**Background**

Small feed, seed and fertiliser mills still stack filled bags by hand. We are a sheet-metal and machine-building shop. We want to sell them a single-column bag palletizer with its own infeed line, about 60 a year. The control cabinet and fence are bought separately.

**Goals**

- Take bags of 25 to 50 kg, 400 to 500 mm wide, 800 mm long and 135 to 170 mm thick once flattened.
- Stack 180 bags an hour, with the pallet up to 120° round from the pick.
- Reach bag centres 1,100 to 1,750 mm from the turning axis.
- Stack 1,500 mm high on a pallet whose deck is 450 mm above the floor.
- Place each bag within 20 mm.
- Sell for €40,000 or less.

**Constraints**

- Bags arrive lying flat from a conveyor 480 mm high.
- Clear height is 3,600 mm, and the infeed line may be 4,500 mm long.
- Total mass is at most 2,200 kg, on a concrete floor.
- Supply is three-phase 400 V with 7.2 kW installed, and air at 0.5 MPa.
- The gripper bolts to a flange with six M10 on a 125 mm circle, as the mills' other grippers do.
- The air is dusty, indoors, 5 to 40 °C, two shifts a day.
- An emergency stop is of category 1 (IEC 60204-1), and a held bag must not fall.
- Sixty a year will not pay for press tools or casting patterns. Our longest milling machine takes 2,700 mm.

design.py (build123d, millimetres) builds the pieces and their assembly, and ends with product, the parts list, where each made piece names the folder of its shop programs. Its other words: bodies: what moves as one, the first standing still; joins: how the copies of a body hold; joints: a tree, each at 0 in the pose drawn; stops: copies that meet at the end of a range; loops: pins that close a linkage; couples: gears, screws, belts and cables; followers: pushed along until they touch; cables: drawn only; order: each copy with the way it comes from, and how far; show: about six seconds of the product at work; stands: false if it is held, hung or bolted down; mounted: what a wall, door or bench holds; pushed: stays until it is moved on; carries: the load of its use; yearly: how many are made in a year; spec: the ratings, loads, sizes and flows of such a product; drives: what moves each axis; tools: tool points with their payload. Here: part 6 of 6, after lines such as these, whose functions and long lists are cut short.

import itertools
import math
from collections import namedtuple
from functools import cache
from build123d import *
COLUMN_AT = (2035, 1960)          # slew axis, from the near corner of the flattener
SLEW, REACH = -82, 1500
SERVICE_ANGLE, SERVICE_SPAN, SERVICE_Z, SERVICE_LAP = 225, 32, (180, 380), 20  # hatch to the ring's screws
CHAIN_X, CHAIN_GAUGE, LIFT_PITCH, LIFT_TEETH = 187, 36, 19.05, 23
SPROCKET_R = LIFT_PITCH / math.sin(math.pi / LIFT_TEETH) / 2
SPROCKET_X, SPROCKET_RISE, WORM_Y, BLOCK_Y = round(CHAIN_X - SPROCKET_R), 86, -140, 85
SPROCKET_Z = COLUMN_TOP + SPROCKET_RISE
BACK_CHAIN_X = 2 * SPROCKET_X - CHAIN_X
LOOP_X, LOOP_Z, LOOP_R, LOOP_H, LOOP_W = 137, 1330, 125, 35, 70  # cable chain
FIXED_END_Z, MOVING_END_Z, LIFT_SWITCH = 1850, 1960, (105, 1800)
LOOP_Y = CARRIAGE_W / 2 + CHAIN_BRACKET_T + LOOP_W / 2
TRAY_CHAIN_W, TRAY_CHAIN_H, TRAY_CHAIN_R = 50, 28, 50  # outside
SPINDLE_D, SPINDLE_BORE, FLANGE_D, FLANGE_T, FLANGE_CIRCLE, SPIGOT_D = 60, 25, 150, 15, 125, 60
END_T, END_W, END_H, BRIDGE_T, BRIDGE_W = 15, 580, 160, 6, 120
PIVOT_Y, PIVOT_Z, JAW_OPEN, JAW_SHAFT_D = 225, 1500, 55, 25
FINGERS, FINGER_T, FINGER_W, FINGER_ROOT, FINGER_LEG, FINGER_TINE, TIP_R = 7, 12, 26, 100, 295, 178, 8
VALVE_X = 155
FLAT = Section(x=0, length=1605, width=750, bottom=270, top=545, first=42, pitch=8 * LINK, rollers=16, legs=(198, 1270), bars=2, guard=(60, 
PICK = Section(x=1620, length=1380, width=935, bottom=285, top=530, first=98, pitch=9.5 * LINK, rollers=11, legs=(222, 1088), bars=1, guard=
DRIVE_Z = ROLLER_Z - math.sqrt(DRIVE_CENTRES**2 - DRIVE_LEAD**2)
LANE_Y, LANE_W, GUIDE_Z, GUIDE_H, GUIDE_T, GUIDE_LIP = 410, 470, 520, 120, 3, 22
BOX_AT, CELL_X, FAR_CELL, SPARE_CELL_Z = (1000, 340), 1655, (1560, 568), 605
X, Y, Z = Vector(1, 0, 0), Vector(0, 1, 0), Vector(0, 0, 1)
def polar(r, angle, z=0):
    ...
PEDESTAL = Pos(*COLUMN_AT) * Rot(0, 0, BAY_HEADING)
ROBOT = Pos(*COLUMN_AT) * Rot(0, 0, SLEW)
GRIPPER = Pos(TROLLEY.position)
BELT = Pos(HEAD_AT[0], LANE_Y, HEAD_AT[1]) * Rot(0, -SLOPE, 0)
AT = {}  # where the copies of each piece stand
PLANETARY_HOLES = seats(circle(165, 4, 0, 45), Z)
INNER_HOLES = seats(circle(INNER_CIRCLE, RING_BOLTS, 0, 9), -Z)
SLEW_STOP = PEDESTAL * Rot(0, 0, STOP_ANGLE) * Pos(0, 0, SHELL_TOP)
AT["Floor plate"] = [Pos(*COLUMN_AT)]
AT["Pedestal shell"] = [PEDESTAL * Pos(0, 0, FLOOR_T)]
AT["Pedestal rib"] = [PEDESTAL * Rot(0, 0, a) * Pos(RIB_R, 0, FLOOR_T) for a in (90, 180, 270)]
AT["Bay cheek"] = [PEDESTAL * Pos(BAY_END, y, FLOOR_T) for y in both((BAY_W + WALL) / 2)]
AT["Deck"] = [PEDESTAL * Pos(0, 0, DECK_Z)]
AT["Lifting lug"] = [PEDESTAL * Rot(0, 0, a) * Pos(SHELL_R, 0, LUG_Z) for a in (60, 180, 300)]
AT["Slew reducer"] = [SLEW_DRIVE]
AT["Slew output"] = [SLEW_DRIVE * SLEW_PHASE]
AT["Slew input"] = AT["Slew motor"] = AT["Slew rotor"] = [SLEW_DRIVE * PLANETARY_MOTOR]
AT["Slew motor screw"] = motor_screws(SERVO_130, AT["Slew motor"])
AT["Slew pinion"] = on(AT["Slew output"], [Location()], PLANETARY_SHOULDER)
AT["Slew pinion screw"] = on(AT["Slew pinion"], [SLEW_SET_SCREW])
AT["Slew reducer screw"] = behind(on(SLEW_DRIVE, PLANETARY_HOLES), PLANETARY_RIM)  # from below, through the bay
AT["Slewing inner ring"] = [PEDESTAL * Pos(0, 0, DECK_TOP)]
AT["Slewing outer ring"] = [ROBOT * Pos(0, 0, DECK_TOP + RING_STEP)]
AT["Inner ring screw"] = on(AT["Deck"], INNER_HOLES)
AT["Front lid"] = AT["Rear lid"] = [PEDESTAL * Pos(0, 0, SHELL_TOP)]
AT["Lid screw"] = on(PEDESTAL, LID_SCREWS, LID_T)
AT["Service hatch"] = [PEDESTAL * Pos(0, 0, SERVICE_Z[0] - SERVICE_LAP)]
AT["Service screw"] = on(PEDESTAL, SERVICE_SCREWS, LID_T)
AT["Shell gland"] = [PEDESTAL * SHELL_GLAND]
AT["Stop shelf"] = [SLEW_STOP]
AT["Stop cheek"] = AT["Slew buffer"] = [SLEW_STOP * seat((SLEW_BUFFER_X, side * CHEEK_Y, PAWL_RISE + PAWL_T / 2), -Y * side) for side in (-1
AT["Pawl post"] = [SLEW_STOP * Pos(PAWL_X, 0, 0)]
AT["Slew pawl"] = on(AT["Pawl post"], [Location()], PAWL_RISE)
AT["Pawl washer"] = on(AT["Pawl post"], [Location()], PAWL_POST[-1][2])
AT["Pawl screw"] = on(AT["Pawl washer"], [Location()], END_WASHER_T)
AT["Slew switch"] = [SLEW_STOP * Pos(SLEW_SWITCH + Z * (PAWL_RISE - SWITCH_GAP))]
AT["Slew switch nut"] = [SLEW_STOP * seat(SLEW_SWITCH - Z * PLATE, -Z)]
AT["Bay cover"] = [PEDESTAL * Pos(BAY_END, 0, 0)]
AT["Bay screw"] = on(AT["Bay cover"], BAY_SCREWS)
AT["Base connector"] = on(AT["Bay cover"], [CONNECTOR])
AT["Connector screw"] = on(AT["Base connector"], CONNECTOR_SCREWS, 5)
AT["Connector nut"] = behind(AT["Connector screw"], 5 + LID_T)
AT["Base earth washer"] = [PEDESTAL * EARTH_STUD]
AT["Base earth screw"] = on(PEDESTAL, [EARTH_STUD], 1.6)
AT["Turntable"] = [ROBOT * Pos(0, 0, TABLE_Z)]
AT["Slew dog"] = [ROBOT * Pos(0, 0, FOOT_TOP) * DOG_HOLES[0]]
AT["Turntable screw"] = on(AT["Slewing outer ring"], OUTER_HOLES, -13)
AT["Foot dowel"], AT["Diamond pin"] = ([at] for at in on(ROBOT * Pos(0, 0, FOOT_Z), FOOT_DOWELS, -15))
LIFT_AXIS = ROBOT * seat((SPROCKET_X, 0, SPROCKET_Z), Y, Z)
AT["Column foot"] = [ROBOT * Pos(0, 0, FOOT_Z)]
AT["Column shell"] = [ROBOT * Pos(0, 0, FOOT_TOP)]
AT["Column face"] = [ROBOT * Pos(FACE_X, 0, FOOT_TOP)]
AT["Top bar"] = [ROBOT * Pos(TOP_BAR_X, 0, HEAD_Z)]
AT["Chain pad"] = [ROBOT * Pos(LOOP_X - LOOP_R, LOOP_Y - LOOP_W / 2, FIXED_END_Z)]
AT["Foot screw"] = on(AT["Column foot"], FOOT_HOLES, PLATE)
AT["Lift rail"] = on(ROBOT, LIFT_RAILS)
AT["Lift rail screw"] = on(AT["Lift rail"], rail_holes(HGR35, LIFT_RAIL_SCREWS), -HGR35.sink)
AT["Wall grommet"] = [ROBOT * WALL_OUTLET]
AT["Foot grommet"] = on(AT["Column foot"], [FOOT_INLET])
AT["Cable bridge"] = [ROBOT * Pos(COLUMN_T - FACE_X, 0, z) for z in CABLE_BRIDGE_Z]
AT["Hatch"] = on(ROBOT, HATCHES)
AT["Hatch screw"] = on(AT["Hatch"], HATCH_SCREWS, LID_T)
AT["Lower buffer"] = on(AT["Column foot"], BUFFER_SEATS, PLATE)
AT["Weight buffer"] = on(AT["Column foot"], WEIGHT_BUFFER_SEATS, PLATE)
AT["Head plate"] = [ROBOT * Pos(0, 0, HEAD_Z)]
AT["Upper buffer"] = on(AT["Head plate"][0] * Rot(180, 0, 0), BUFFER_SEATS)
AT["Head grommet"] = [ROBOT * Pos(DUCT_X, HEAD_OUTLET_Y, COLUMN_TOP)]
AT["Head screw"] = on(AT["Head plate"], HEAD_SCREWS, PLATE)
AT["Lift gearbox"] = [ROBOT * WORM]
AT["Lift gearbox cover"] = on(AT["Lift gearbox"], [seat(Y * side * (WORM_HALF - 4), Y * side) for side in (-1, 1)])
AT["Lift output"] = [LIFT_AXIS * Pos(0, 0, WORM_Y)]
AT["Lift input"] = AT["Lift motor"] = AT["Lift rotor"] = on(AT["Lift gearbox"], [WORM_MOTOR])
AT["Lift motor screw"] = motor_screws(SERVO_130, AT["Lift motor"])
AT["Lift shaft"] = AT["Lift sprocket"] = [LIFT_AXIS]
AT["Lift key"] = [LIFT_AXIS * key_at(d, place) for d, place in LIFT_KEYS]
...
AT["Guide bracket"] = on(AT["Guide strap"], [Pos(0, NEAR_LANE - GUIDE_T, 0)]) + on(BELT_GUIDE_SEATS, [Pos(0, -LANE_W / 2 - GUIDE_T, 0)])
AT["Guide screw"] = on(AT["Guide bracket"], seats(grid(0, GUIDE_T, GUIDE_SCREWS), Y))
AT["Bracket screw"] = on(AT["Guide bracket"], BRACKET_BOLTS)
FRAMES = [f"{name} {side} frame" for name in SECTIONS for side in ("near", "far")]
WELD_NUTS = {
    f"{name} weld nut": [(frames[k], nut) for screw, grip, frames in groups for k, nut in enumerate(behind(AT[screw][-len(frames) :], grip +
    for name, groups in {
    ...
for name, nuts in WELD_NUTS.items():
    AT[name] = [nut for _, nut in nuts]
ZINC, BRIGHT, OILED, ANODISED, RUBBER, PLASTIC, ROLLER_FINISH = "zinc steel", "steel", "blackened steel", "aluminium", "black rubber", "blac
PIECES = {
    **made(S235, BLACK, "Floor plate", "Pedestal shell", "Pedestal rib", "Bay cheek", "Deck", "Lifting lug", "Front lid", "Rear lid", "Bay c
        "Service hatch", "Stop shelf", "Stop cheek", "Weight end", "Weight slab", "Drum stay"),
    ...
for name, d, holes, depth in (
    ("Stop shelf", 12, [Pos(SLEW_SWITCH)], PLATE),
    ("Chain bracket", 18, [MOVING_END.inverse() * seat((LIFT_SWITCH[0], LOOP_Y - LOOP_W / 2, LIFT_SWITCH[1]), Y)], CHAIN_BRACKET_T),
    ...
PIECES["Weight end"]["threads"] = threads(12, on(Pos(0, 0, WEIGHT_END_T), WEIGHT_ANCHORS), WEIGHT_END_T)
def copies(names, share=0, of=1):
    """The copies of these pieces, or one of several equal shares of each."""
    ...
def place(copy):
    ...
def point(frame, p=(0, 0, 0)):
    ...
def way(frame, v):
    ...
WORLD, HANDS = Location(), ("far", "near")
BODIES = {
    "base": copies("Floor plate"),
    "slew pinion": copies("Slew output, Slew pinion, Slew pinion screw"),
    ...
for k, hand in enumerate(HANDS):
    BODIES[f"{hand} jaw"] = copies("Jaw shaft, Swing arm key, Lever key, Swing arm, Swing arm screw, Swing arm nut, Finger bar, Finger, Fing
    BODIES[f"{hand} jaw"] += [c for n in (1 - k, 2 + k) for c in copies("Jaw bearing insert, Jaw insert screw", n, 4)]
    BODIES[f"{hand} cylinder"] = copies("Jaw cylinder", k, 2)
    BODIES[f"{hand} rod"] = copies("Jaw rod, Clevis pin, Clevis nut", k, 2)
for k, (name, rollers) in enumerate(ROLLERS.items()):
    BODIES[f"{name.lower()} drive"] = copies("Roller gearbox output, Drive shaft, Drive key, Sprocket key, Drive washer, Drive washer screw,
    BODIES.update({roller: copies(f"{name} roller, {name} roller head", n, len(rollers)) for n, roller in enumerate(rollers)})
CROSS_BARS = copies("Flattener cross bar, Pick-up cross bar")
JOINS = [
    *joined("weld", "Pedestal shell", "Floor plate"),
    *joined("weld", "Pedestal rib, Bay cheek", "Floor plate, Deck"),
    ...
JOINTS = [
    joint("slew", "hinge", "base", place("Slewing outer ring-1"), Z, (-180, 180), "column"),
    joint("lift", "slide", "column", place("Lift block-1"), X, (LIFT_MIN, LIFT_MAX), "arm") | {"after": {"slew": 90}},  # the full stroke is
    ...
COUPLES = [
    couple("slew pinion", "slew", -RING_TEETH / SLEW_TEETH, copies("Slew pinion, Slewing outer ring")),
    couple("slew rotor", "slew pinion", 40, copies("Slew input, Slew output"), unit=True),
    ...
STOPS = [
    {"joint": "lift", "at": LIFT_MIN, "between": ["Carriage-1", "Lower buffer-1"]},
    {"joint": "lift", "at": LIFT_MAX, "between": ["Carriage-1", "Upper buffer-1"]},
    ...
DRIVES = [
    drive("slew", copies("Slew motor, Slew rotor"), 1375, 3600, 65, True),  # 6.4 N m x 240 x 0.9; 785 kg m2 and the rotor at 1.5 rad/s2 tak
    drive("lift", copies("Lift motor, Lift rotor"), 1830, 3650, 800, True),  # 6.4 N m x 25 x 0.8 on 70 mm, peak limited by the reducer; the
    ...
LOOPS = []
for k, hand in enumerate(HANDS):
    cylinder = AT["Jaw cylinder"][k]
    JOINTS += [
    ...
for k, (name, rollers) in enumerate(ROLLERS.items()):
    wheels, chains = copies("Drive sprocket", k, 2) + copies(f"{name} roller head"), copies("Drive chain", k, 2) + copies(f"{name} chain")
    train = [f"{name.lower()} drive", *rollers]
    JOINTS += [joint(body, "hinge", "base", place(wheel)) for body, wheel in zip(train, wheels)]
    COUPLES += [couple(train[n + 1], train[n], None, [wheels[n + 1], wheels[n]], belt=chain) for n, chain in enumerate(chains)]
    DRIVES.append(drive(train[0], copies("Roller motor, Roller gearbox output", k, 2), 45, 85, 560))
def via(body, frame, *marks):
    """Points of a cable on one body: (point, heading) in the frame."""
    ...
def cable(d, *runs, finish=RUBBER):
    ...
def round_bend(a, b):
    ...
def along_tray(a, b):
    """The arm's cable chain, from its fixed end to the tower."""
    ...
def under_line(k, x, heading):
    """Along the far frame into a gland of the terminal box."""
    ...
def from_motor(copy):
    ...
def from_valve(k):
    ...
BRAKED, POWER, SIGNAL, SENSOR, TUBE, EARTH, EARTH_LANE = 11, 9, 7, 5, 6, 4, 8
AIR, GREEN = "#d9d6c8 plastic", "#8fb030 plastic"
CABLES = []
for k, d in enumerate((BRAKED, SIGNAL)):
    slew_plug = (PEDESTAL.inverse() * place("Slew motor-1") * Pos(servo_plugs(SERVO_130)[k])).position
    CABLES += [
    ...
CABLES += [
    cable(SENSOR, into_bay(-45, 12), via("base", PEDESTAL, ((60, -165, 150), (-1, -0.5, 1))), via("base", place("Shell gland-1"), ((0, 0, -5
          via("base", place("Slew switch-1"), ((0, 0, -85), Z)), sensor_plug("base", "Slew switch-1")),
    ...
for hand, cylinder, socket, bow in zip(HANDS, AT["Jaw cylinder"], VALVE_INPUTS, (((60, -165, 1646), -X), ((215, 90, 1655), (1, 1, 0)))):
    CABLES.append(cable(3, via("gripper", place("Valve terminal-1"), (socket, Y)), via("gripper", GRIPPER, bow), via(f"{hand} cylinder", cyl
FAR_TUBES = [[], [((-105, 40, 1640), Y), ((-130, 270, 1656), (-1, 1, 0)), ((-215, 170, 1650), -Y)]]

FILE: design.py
for k, port in enumerate(JAW_PORTS):
    y = -150 + 30 * k
    CABLES += [
        cable(TUBE, from_valve(k), via("gripper", GRIPPER, ((60, y, 1636), -X), *FAR_TUBES[k]), via("far cylinder", AT["Jaw cylinder"][0], (port, -Z)), finish=(RUBBER, AIR)[k]),
        cable(TUBE, from_valve(4 + k), via("gripper", GRIPPER, ((185 + 20 * k, 40 - 160 * k, 1642), Y)), via("near cylinder", AT["Jaw cylinder"][1], (port, -Z))),
        cable(TUBE, from_valve(2 + k), via("gripper", GRIPPER, ((VALVE_X - 8 + 16 * k, -150 + 14 * k, 1560 - 40 * k), -Z), ((45, -85, BAR_Z - BRIDGE_T + PRESS_PORTS[k].Z), -X)),
              via("gripper", place("Press cylinder-1"), (PRESS_PORTS[k], Y))),
    ]
CABLES += [
    cable(POWER, from_motor("Belt motor-1"), via("base", WORLD, ((-268, 27, 540), -Z), ((-330, 24, 350), -Z), ((-335, 80, 306), Y), ((-335, 720, 306), Y)), under_line(0, -100, X)),
    cable(POWER, from_motor("Roller motor-1"), via("base", WORLD, ((285, FLAT.width + 12, DRIVE_Z + MOTOR_GLAND.Z), X), ((410, FLAT.width + 20, 420), -Z), ((410, FLAT.width + 30, 270), -Z)), under_line(1, 480, X)),
    cable(POWER, from_motor("Roller motor-2"), via("base", WORLD, ((1895, PICK.width + 12, DRIVE_Z + MOTOR_GLAND.Z), -X), ((1600, PICK.width + 12, 470), -X)), under_line(3, 1300, -X)),
    cable(SENSOR, via("base", place("Photocell-1"), ((0, 0, -60), -Z)), via("base", WORLD, ((FAR_CELL[0], FLAT.width + 5, FAR_CELL[1]), Y), ((FAR_CELL[0], FLAT.width + 35, 500), -Z)), under_line(4, 1400, -X)),
    cable(4, via("base", place("Photocell-2"), ((0, 0, -60), -Z)), via("base", WORLD, ((SPLICE_X, -10, 545), (0, 1, -0.6)), ((SPLICE_X, 22, 440), -Z), ((SPLICE_X, 90, 262), Y), ((SPLICE_X, 680, 255), Y)),
          under_line(5, 1480, -X), finish="grey plastic"),
    cable(SENSOR, via("base", place("Photocell-3"), ((0, 0, -60), -Z)), via("base", WORLD, ((2932, LANE_Y + 40, 520), (0, 1, -1)), ((2985, LANE_Y + 90, 400), -Z), ((2900, 800, 200), (-1, 1, 0)),
                                                                            ((2750, PICK.width + 30, 255), -X), ((1750, PICK.width + 30, 220), -X)), under_line(6, 1500, -X)),
]
for side in (-1, 1):
    y = side * CHAIN_GAUGE / 2
    CABLES += [
        cable(18, via("arm", AT["Carriage anchor"][side > 0], ((0, 0, EYE_Z + 9), Z)), via("column", ROBOT, ((CHAIN_X, y, SPROCKET_Z), Z)),
              via("lift sprocket", ROBOT, ((SPROCKET_X, y, SPROCKET_Z + SPROCKET_R), -X)), via("column", ROBOT, ((BACK_CHAIN_X, y, SPROCKET_Z), -Z)),
              via("counterweight", AT["Weight anchor"][side > 0], ((0, 0, EYE_Z + 9), -Z)), finish=OILED),
        cable(16, via("column", ROBOT, ((LOOP_X - LOOP_R, LOOP_Y + 27 * side, FIXED_END_Z), -Z)), round_bend(27 * side, 0), finish=PLASTIC),
        cable(6, along_tray((TRAY_CHAIN_W / 2 - 3) * side, 0), finish=PLASTIC),
    ]


# ---------------------------------------------------------------- order of assembly
def step(items, frame, moves):
    if len(moves) > 1:
        return {"put": items, "path": [way(frame, move) for move in moves]}
    return {"put": items, "from": way(frame, moves[0].normalized()), "travel": moves[0].length} if moves else {"put": items}


def listed(items):
    return copies(items) if isinstance(items, str) else items


def unit(items, frame=WORLD, *moves):
    """What goes in as one, along moves in the frame, from its place outward."""
    return [step(listed(items), frame, moves)]


def each(items, *moves):
    """Copies that go in along moves in their own coordinates; those with the same way share a step."""
    steps = {}
    for copy in listed(items):
        steps.setdefault(str([way(place(copy), move) for move in moves]), step([], place(copy), moves))["put"].append(copy)
    return list(steps.values())


def screws(items):
    """Screws and nuts go in along their own axes."""
    steps = []
    for name, same in itertools.groupby(listed(items), lambda copy: copy.rsplit("-", 1)[0]):
        size = PIECES[name]["bought"]
        steps += each(list(same), Z * (60 if size.startswith(("ISO4032", "ISO4035", "ISO7040")) else int(size.rsplit("x", 1)[1]) + 3))
    return steps


def group(name, steps, frame=WORLD, *moves):
    """Built aside, then put in."""
    return [{"group": name, "steps": steps}, step([f"@{name}"], frame, moves)]


def in_place(items):
    """Laid round their wheels and then closed, by a connecting link or a splice."""
    return [{"put": [copy], "in_place": "wound"} for copy in listed(items)]


def nutted(frame):
    """A side frame with its weld nuts and caps."""
    nuts = [copy for name, nuts in WELD_NUTS.items() for copy, (sheet, _) in zip(copies(name), nuts) if sheet == frame]
    cap = frame.replace("frame", "cap")
    return unit(frame) + each(nuts, Z * 10) + (each(cap, Y * 60) if frame in FRAMES and cap in AT else [])


def servo(axis):
    return unit(f"{axis} motor, {axis} rotor", AT[f"{axis} motor"][0], -Z * 60) + screws(f"{axis} motor screw")


def anchors(name, nut):
    return [s for k in (0, 1) for s in group(f"{name.lower()} {k + 1}", unit(copies(name, k, 2)) + each(copies(nut, k, 2), -Z * 60), WORLD, Z * 70)]


def flange_bearing(name, k, of):
    return unit(copies(f"{name} bearing, {name} bearing insert", k, of), AT[f"{name} bearing"][k], Z * 110) + screws(copies(f"{name} bearing screw, {name} insert screw", k, of))


def foot(k):
    return group(f"foot {k + 1}", unit([f"Foot-{k + 1}"]) + each([f"Foot nut-{k + 1}"], -Z * 80), WORLD, -Z * 70)


def gearbox_bolts(items):
    """Out of the flange, then sideways past the case."""
    return [step([c], place(c), [Z * 27, Y * (70 if k % 2 else -50)]) for k, c in enumerate(items)]


def pedestal_steps():
    slew_drive = unit("Slew reducer, Slew output, Slew input") + each("Slew pinion", Z * 70) + screws("Slew pinion screw") + servo("Slew")
    shelf = unit("Stop shelf") + each("Pawl post", Z * 25) + unit("Stop cheek", WORLD, Z * 40)
    turntable = unit("Turntable") + each("Foot dowel, Diamond pin", Z * 20) + unit("Slewing inner ring, Slewing outer ring", WORLD, -Z * 20) + screws("Turntable screw")
    bay_cover = unit("Bay cover") + each("Base connector", Z * 15) + screws("Connector screw, Connector nut")
    ring_screws = [step([c], PEDESTAL, [-Z * 55, -h.position, X * 500]) for c, h in zip(copies("Inner ring screw"), INNER_HOLES)]
    reducer_screws = [step([c], PEDESTAL, [-Z * 43, Y * h.position.Y / 2, X * 250]) for c, h in zip(copies("Slew reducer screw"), PLANETARY_HOLES)]
    pawl = [step(copies("Slew pawl"), WORLD, [Z * 100]) | {"turn": {"at": point(place("Slew pawl-1")), "axis": list(Z), "angle": 60}}]
    return (
        unit("Floor plate") + each("Pedestal shell", Z * 20) + each("Pedestal rib, Bay cheek", Z * 520) + each("Deck", Z * 100) + each("Lifting lug", X * 20)
        + group("stop shelf", shelf, SLEW_STOP, X * 40) + each("Shell gland", Z * 18) + each("Slew switch", Z * 65) + screws("Slew switch nut")
        + each("Base earth washer", Z * 10) + screws("Base earth screw") + group("turntable", turntable, WORLD, Z * 80) + ring_screws
        + pawl + each("Pawl washer", Z * 10) + screws("Pawl screw") + [step([c], WORLD, [Vector(way(place(c), Z * 23)), Z * 100]) for c in copies("Slew buffer")]
        + group("slew drive", slew_drive, PEDESTAL, -Z * 83, X * 200) + reducer_screws + each("Front lid", X * 350) + each("Rear lid", -X * 350) + screws("Lid screw")
        + unit("Service hatch", PEDESTAL, polar(20, SERVICE_ANGLE)) + screws("Service screw") + group("bay cover", bay_cover, PEDESTAL, X * 20) + screws("Bay screw")
    )


def column_steps():
    column = (
        unit("Column foot") + each("Column shell", Z * 20) + each("Top bar", Z * 40) + each("Cable bridge", X * 320) + each("Column face", X * 20) + each("Chain pad", Y * 20)
        + unit("Foot grommet", ROBOT, Z * 40, X * 50, Z * 500, -X * 250) + unit("Weight buffer", ROBOT, Z * 520, -X * 350)  # after welding, through the lower hatch
        + each("Lift rail", Z * 20) + screws("Lift rail screw") + each("Wall grommet, Lower buffer", Z * 15) + each("Fixed chain end", Y * 20) + screws("Fixed end screw")
        + each(copies("Lift block")[::2], X * 1500) + each(copies("Lift block")[1::2], X * 1200)
    )
    weight = (
        unit(["Weight end-1"]) + [s for slab in copies("Weight slab") for s in each([slab], Z * 20)] + each(["Weight end-2"], Z * 20)
        + each("Weight bush", Z * 25) + each("Tie rod", Z * 420) + screws("Tie nut") + anchors("Weight anchor", "Weight anchor nut")
    )
    shaft = unit("Lift shaft") + each("Lift key", Z * 10) + each("Lift sprocket", Z * 130) + screws("Lift sprocket screw")
    lift_drive = (
        unit("Lift gearbox, Lift gearbox cover, Lift output, Lift input") + group("lift shaft", shaft, LIFT_AXIS, Z * 125) + each("Lift washer", Z * 10) + screws("Lift washer screw")
        + unit("Shaft bearing inner, Shaft bearing outer", LIFT_AXIS, Z * 45) + screws("Shaft insert screw") + each("Bearing block", Y * 20)
        + screws("Shaft bearing screw") + each("Shaft bearing nut", Z * 18) + servo("Lift")
    )
    head = unit("Head plate") + group("lift drive", lift_drive, WORLD, Z * 20) + screws("Gearbox foot screw, Block foot screw") + each("Upper buffer, Head grommet", Z * 30)
    carriage = (
        unit("Carriage") + each("Anchor block", -X * 20) + screws("Anchor block screw") + anchors("Carriage anchor", "Anchor lock nut") + screws("Anchor nut") + each("Root dowel", Z * 20)
    )
    bracket = unit("Chain bracket") + each("Moving chain end", Y * 20) + screws("Moving end screw") + each("Lift switch", -Z * 10) + each("Lift switch nut", Z * 60)
    bracket += each("Arm earth washer", Z * 10) + screws("Arm earth screw")
    return (
        group("column", column, WORLD, Z * 20) + screws("Foot screw, Slew dog") + each("Guide rod", Z * 2400) + group("counterweight", weight, WORLD, Z * 1400)
        + group("head", head, WORLD, Z * 20) + screws("Head screw") + group("carriage", carriage, ROBOT, X * 60) + screws("Carriage screw")
        + group("chain bracket", bracket, ROBOT, Y * 20) + screws("Chain bracket screw") + in_place("Cable chain") + each("Hatch", Z * 20) + screws("Hatch screw")
    )

def arm_steps():
    trolley = unit("Trolley plate") + each("Trolley switch", -Z * 60) + screws("Trolley switch nut")
    for axis in ("Reach", "Wrist"):
        trolley += unit(f"{axis} reducer, {axis} output, {axis} input", WORLD, Z * 60) + screws(f"{axis} reducer screw")
    for axis in ("Reach", "Wrist"):
        trolley += each(f"{axis} pinion", -Z * 40) + screws(f"{axis} pinion screw") + servo(axis)
    spindle = unit("Spindle") + each("Tool flange", -Z * 15) + each("Gear dowel", Z * 45) + each("Wrist gear", Z * 45) + each("Wrist dog", Z * 10) + screws("Wrist dog screw")
    tower = unit("Chain tower") + each("Tower chain end", Z * 10) + screws("Tower end screw, Tower end nut")
    trolley += (
        each("Pinion washer", Z * 10) + screws("Pinion end screw") + unit("Wrist inner ring, Wrist outer ring", WORLD, -Z * 50) + screws("Wrist bearing screw")
        + group("spindle", spindle, WORLD, -Z * 45) + each("Spindle cap", Z * 20) + screws("Spindle screw")
        + group("tower", tower, WORLD, Z * 20) + screws("Tower screw") + each("Sensor box", Z * 10) + screws("Sensor box screw")
    )
    tray = unit("Cable tray") + each("Tray chain end", Z * 30) + screws("Tray end screw, Tray end nut")
    arm = (
        unit("Arm root") + each("Arm beam", X * 20) + each("Arm gusset", Z * 20) + each("Left pad, Right pad", Z * 20) + each("Stop plate", Z * 120) + each("Arm end", X * 20)
        + each("Reach rail", Z * 20) + screws("Reach rail screw") + each("Rack", Z * 30) + screws("Rack screw") + screws("Beam plug") + each("Reach buffer", Z * 15)
        + each(copies("Reach block")[::2], X * 900) + each(copies("Reach block")[1::2], X * 620)
        + group("trolley", trolley, WORLD, Z * 280) + screws("Trolley screw") + group("tray", tray, ROBOT, Y * 80) + screws("Tray screw") + in_place("Tray chain")
    )
    root_screws = unit(copies("Root screw")[:4], ROBOT, X * 38, Z * 200) + unit(copies("Root screw")[4:], ROBOT, X * 38, -Z * 200)
    cover = unit("Cover roof") + each(["Cover side-1"], -Y * 20) + each(["Cover side-2"], Y * 20)
    return group("arm", arm, ROBOT, X * 30) + root_screws + group("cover", cover, WORLD, Z * 320) + screws("Cover screw")


def gripper_steps():
    press = (
        unit("Press bridge") + unit("Press cylinder, Press rod", WORLD, -Z * 20) + screws("Press cylinder screw") + each("Press plate", -Z * 30) + screws("Press plate screw")
    )
    gripper = (
        unit("Gripper seat") + each("Flange dowel", Z * 20) + each("Frame bar", -Z * 20) + screws("Seat screw") + group("press", press, WORLD, -Z * 30) + screws("Bridge screw")
        + each("Gripper end", -X * 20) + screws("Gripper end screw") + each("Valve terminal", Z * 20) + screws("Valve screw")
    )
    for k, hand in enumerate(HANDS):
        arms = copies("Swing arm", k, 2)
        jaw = (
            unit(copies("Jaw shaft", k, 2)) + each(copies("Swing arm key", k, 2), Z * 10) + each(arms[:1], -X * 160) + each(arms[1:], X * 130) + screws(copies("Swing arm screw, Swing arm nut", k, 2))
            + each(copies("Finger bar", k, 2), Z * 20) + each(copies("Finger", k, 2), -Y * 20) + screws(copies("Finger screw", k, 2))
        )
        gripper += group(f"{hand} jaw", jaw, SIDES[k], Y * 80)
    for k in range(4):
        gripper += flange_bearing("Jaw", k, 4)
    gripper += each("Lever key", Z * 10) + each("Jaw lever", -X * 35) + screws("Lever screw, Lever nut")
    for k, hand in enumerate(HANDS):
        gripper += group(f"{hand} cylinder", unit(copies("Jaw cylinder, Jaw rod", k, 2)) + each(copies("Pivot sleeve", k, 2), -Z * 45), WORLD, Z * 70)
    gripper += each("Pivot washer", Z * 10) + screws("Pivot screw") + each("Clevis pin", Z * 55) + each("Clevis nut", Z * 19)
    return group("gripper", gripper, WORLD, -Z * 30) + [step([c], GRIPPER, [Z * 31, Y * math.copysign(625, h.position.Y)]) for c, h in zip(copies("Flange bolt"), FLANGE_HOLES)]


def section_steps(k, name):
    steps = []
    for n in (2 * k, 2 * k + 1):
        trestle = []
        for leg in (2 * n, 2 * n + 1):
            parts = unit([f"Leg post-{leg + 1}"]) + each([f"Leg plate-{leg + 1}"], Z * 10) + each([f"Leg foot plate-{leg + 1}"], -Z * 10)
            trestle += group(f"leg {leg + 1}", parts, WORLD, Y * (20 if leg % 2 else -20)) + (each([CROSS_BARS[n]], Y * 20) if leg % 2 == 0 and n < len(CROSS_BARS) else [])
        steps += group(f"trestle {n + 1}", trestle + foot(2 * n) + foot(2 * n + 1), WORLD, -Z * 20)
    shaft = unit(copies("Drive shaft", k, 2)) + each(copies("Drive key, Sprocket key", k, 2), Z * 10)
    motor = (
        unit(copies("Roller gearbox, Roller motor, Roller gearbox output", k, 2)) + group(f"{name.lower()} drive shaft", shaft, WORLD, -Y * 150)
        + each(copies("Drive washer", k, 2), Z * 10) + screws(copies("Drive washer screw", k, 2))
    )
    rollers = [s for n in range(SECTIONS[name].rollers) for s in unit(copies(f"{name} roller, {name} roller head, {name} roller shaft", n, SECTIONS[name].rollers), WORLD, -Y * 70)]
    return (
        nutted(f"{name} far frame") + rollers + screws(f"{name} far screw") + group(f"{name.lower()} motor", motor, WORLD, Y * 50) + gearbox_bolts(copies("Roller gearbox bolt", k, 2))
        + each(copies("Drive sprocket", k, 2), Z * 40) + each(copies("Drive sprocket screw", k, 2), Z * 10, Y * 120)
        + in_place(copies("Drive chain", k, 2) + copies(f"{name} chain")) + each(f"{name} lower guard", -Y * 80, -Z * 200) + screws(copies("Lower guard screw", k, 2))
        + group(f"{name.lower()} near frame", nutted(f"{name} near frame"), WORLD, -Y * 70) + screws(f"{name} near screw")
        + steps + screws(copies("Leg screw", k, 2)) + each(f"{name} guard", Z * 100)
    )


def flattener_steps():
    drum = unit("Drum tube") + each("Drum disc", Z * 20) + each("Drum axle", Z * 700) + flange_bearing("Drum", 0, 2) + flange_bearing("Drum", 1, 2)
    near, far = (
        group(f"upright {k + 1}", unit(copies("Portal upright", k, 2)) + each(copies("Upright foot", k, 2), -Z * 10) + each(copies("Drum lug", k, 2), Y * 10)
              + group(f"drum jack {k + 1}", unit(copies("Drum jack", k, 2)) + each(copies("Drum jack nut", k, 2), -Z * 40), WORLD, Z * 35), PORTAL_SIDES[k], -Y * 50)
        + screws(copies("Portal roller screw", k, 2)) for k in (0, 1)
    )
    return (
        section_steps(0, "Flattener") + each("Short far guide, Long far guide", Z * 20) + screws("Far guide screw") + each(["Photocell-1"], -Z * 10) + screws(["Photocell nut-1"])
        + each("Guide strap", -Y * 70) + screws("Guide strap screw") + guide("Short near guide", 0, 1) + guide("Long near guide", 1, 3)
        + far + group("drum", drum, WORLD, -Y * 10, Z * 400) + near + each("Drum stay", -Y * 50)
        + screws("Axle screw, Limit screw") + each("Stay screw", Z * 25) + each("Limit nut", Z * 25)
        + [s for k, side in enumerate(PORTAL_SIDES) for s in unit(copies("Stay nut", k, 2), side, Y * 20, X * 180, Z * 500)]
        + group("portal cap", unit("Portal cap") + each("Cap lug", -Z * 40), WORLD, Z * 80) + screws("Portal screw, Portal cap screw") + each("Terminal box", Z * 20) + screws("Terminal box screw")
    )


def guide(name, first, end):
    """A guide with its brackets, from the first to the end."""
    brackets = copies("Guide bracket")[first:end]
    steps = unit(name) + each(brackets, -Y * 30) + screws(copies("Guide screw")[2 * first : 2 * end])
    return group(name.lower(), steps, place(brackets[0]), Z * 20) + screws(copies("Bracket screw")[2 * first : 2 * end])


def pick_up_steps():
    stop = unit("End stop") + each("Stop rail", -Y * 20) + screws("End stop screw") + each(["Photocell-3"], -Z * 10) + screws(["Photocell nut-3"])
    return (
        section_steps(1, "Pick-up") + screws("Guard screw") + group("end stop", stop, WORLD, Z * 80) + screws("Stop rail screw")
        + each("Cell bracket", Z * 20) + screws("Cell bracket screw") + each(["Photocell-2"], Z * 60) + screws(["Photocell nut-2"])
    )


def belt_steps():
    steps = (
        nutted("Belt near side") + each("Belt cross bar, Bed rib", Y * 50) + each("Slider bed", Z * 50) + group("belt far side", nutted("Belt far side"), WORLD, Y * 50) + each("Jack lug", -Y * 20)
        + each("Low post, Hanger", -Z * 20) + each("Low foot plate, Low gusset", -Z * 20)
    )
    for k in (0, 1):
        steps += group(f"high leg {k + 1}", unit(copies("High post", k, 2)) + each(copies("High foot plate", k, 2), -Z * 20), WORLD, -Z * 140)
    steps += screws("Hanger bolt, Hanger nut") + [s for k in range(8, 12) for s in foot(k)]
    steps += unit("Head pulley", BELT, X * 160) + unit("Tail pulley", BELT, -X * 100)
    steps += each("Take-up plate", -Y * 60) + screws("Take-up screw") + [s for k in range(3) for s in flange_bearing("Pulley", k, 3)]
    for k in (0, 1):
        inner, outer = copies("Jack nut", k, 2)
        steps += each([inner], Z * 15) + each(copies("Jack lock nut", k, 2), Z * 15) + each(copies("Jack rod", k, 2), Z * 160) + screws([outer])
    return (
        steps + in_place("Conveyor belt") + each("Belt strap", -Y * 70) + screws("Belt strap screw") + guide("Belt near guide", 3, 5) + guide("Belt far guide", 5, 7)
        + each("Head key", Z * 10) + unit("Belt gearbox, Belt motor, Belt gearbox output", WORLD, -Y * 160) + gearbox_bolts(copies("Belt gearbox bolt"))
        + each("Head washer", Z * 10) + screws("Head washer screw")
    )


ORDER = (
    pedestal_steps() + column_steps() + arm_steps() + gripper_steps()
    + group("flattener", flattener_steps(), WORLD, -Y * 1000) + group("pick-up", pick_up_steps(), WORLD, -Y * 1000) + each("Splice plate", -Y * 20) + screws("Splice screw")
    + group("belt conveyor", belt_steps(), WORLD, -X * 200)
)

PICK_AT = Vector(PICK.x + roller_x(PICK)[5] + PICK.pitch / 2, LANE_Y) - Vector(COLUMN_AT)  # fingers in the notches; open, they pass the chain guard by 15
PICK_SLEW = math.degrees(math.atan2(PICK_AT.Y, PICK_AT.X)) - SLEW
SHOW = [
    {"move": {"head pulley": 220, "flattener drive": -440, "pick-up drive": -440, "drum": 135, "drum float": 30, "slew": PICK_SLEW, "reach": PICK_AT.length - REACH, "wrist": -PICK_SLEW}, "seconds": 0.8},
    {"move": {"lift": -750, "drum float": 0}, "seconds": 1},
    {"move": {"far jaw": JAW_OPEN, "near jaw": JAW_OPEN, "press": 40}, "seconds": 0.4},
    {"move": {"lift": 200}, "seconds": 1.2},
    {"move": {"slew": 100, "reach": -350, "wrist": 72}, "seconds": 1.6},
    {"move": {"lift": -550}, "seconds": 1},
    {"move": {"far jaw": 0, "near jaw": 0, "press": 0}, "seconds": 0.4},
]

product = {
    "name": "Single-column bag palletizer with infeed line",
    "yearly": 60,
    "pieces": PIECES,
    "bodies": BODIES,
    "joins": JOINS,
    "joints": JOINTS,
    "stops": STOPS,
    "followers": [{"joint": "slew pawl", "between": ["Slew pawl-1", "Slew dog-1"], "pushed": True}],
    "loops": LOOPS,
    "couples": COUPLES,
    "drives": DRIVES,
    "tools": [{"on": "Gripper seat-1", "at": point(GRIPPER, Z * (PIVOT_Z - FINGER_LEG + 90)), "payload_kg": 50}],
    # The cabinet and the cell's fence are left out. The cabinet's rails, all behind the main switch:
    #   400 V 3~ with a 20 A breaker, through two contactors; each drive has its own breaker;
    #   24 V 10 A from a power supply with fused outputs; air at 0.5 MPa through a lockable valve, a filter, a regulator and a pressure switch.
    #   The safety relay reads the stop buttons (at the cabinet, and on the fence at the infeed), the fence door, and the slew, lift and reach switches.
    #   It stops in category 1: the drives brake, and after 0.6 s the contactors drop and the four brakes close.
    #   The wrist's drive holds it to its half turns by safely limited position, checked against the wrist switch on every cycle.
    #   The slew drive is held to 65 degrees a second, and to its rated torque when driving, for the damper's sake; only braking takes the peak.
    #   The controller lets the wrist turn from a radius of 830 with the jaws shut, and of 980 with them open; nearer the column the jaws stay shut, their shafts across the arm.
    #   A stop does not vent the gripper: its valves stay where they are and its inlet does not let air back, so the jaws stay shut.
    # Through the base connector:
    #   slew and lift motors: a 400 V servo drive each, 6 A rated and 16 A peak, by a 4 x 1.5 power lead with a 24 V 1 A brake pair, and an encoder lead;
    #   reach and wrist motors: a 400 V servo drive each, 2.8 A rated and 8.5 A peak, by a 4 x 0.75 power lead with a 24 V 0.5 A brake pair, and an encoder lead;
    #   slew and lift switches: two safety inputs each, by a lead of their own; trolley switches: likewise, through the sensor box and its trunk;
    #   valve terminal: six 24 V 0.1 A outputs, and two inputs for the jaws' reed switches, by the valve lead; it and the air hose pass through the spindle;
    #   earth: a lead each to the studs on the pedestal and the carriage; column and trolley by the earth cores of their motors.
    # Through the terminal box:
    #   three conveyor motors: a 400 V inverter each, 1.6 A rated and 3 A peak, by a 4 x 1.5 lead whose earth core bonds the section;
    "cables": CABLES,
    "order": ORDER,
    "show": SHOW,
    "carries": [{"on": ["Gripper seat-1"], "newtons": 500}, {"on": copies("Pick-up roller")[4:9], "newtons": 500}],
    "stands": False,
    "mounted": copies("Floor plate, Foot"),  # on floor anchors
    "spec": {"grams": 1890000, "volts": 400, "watts": 7200, "mates": [["Tool flange-1", f"PCD {FLANGE_CIRCLE}"]]},
}
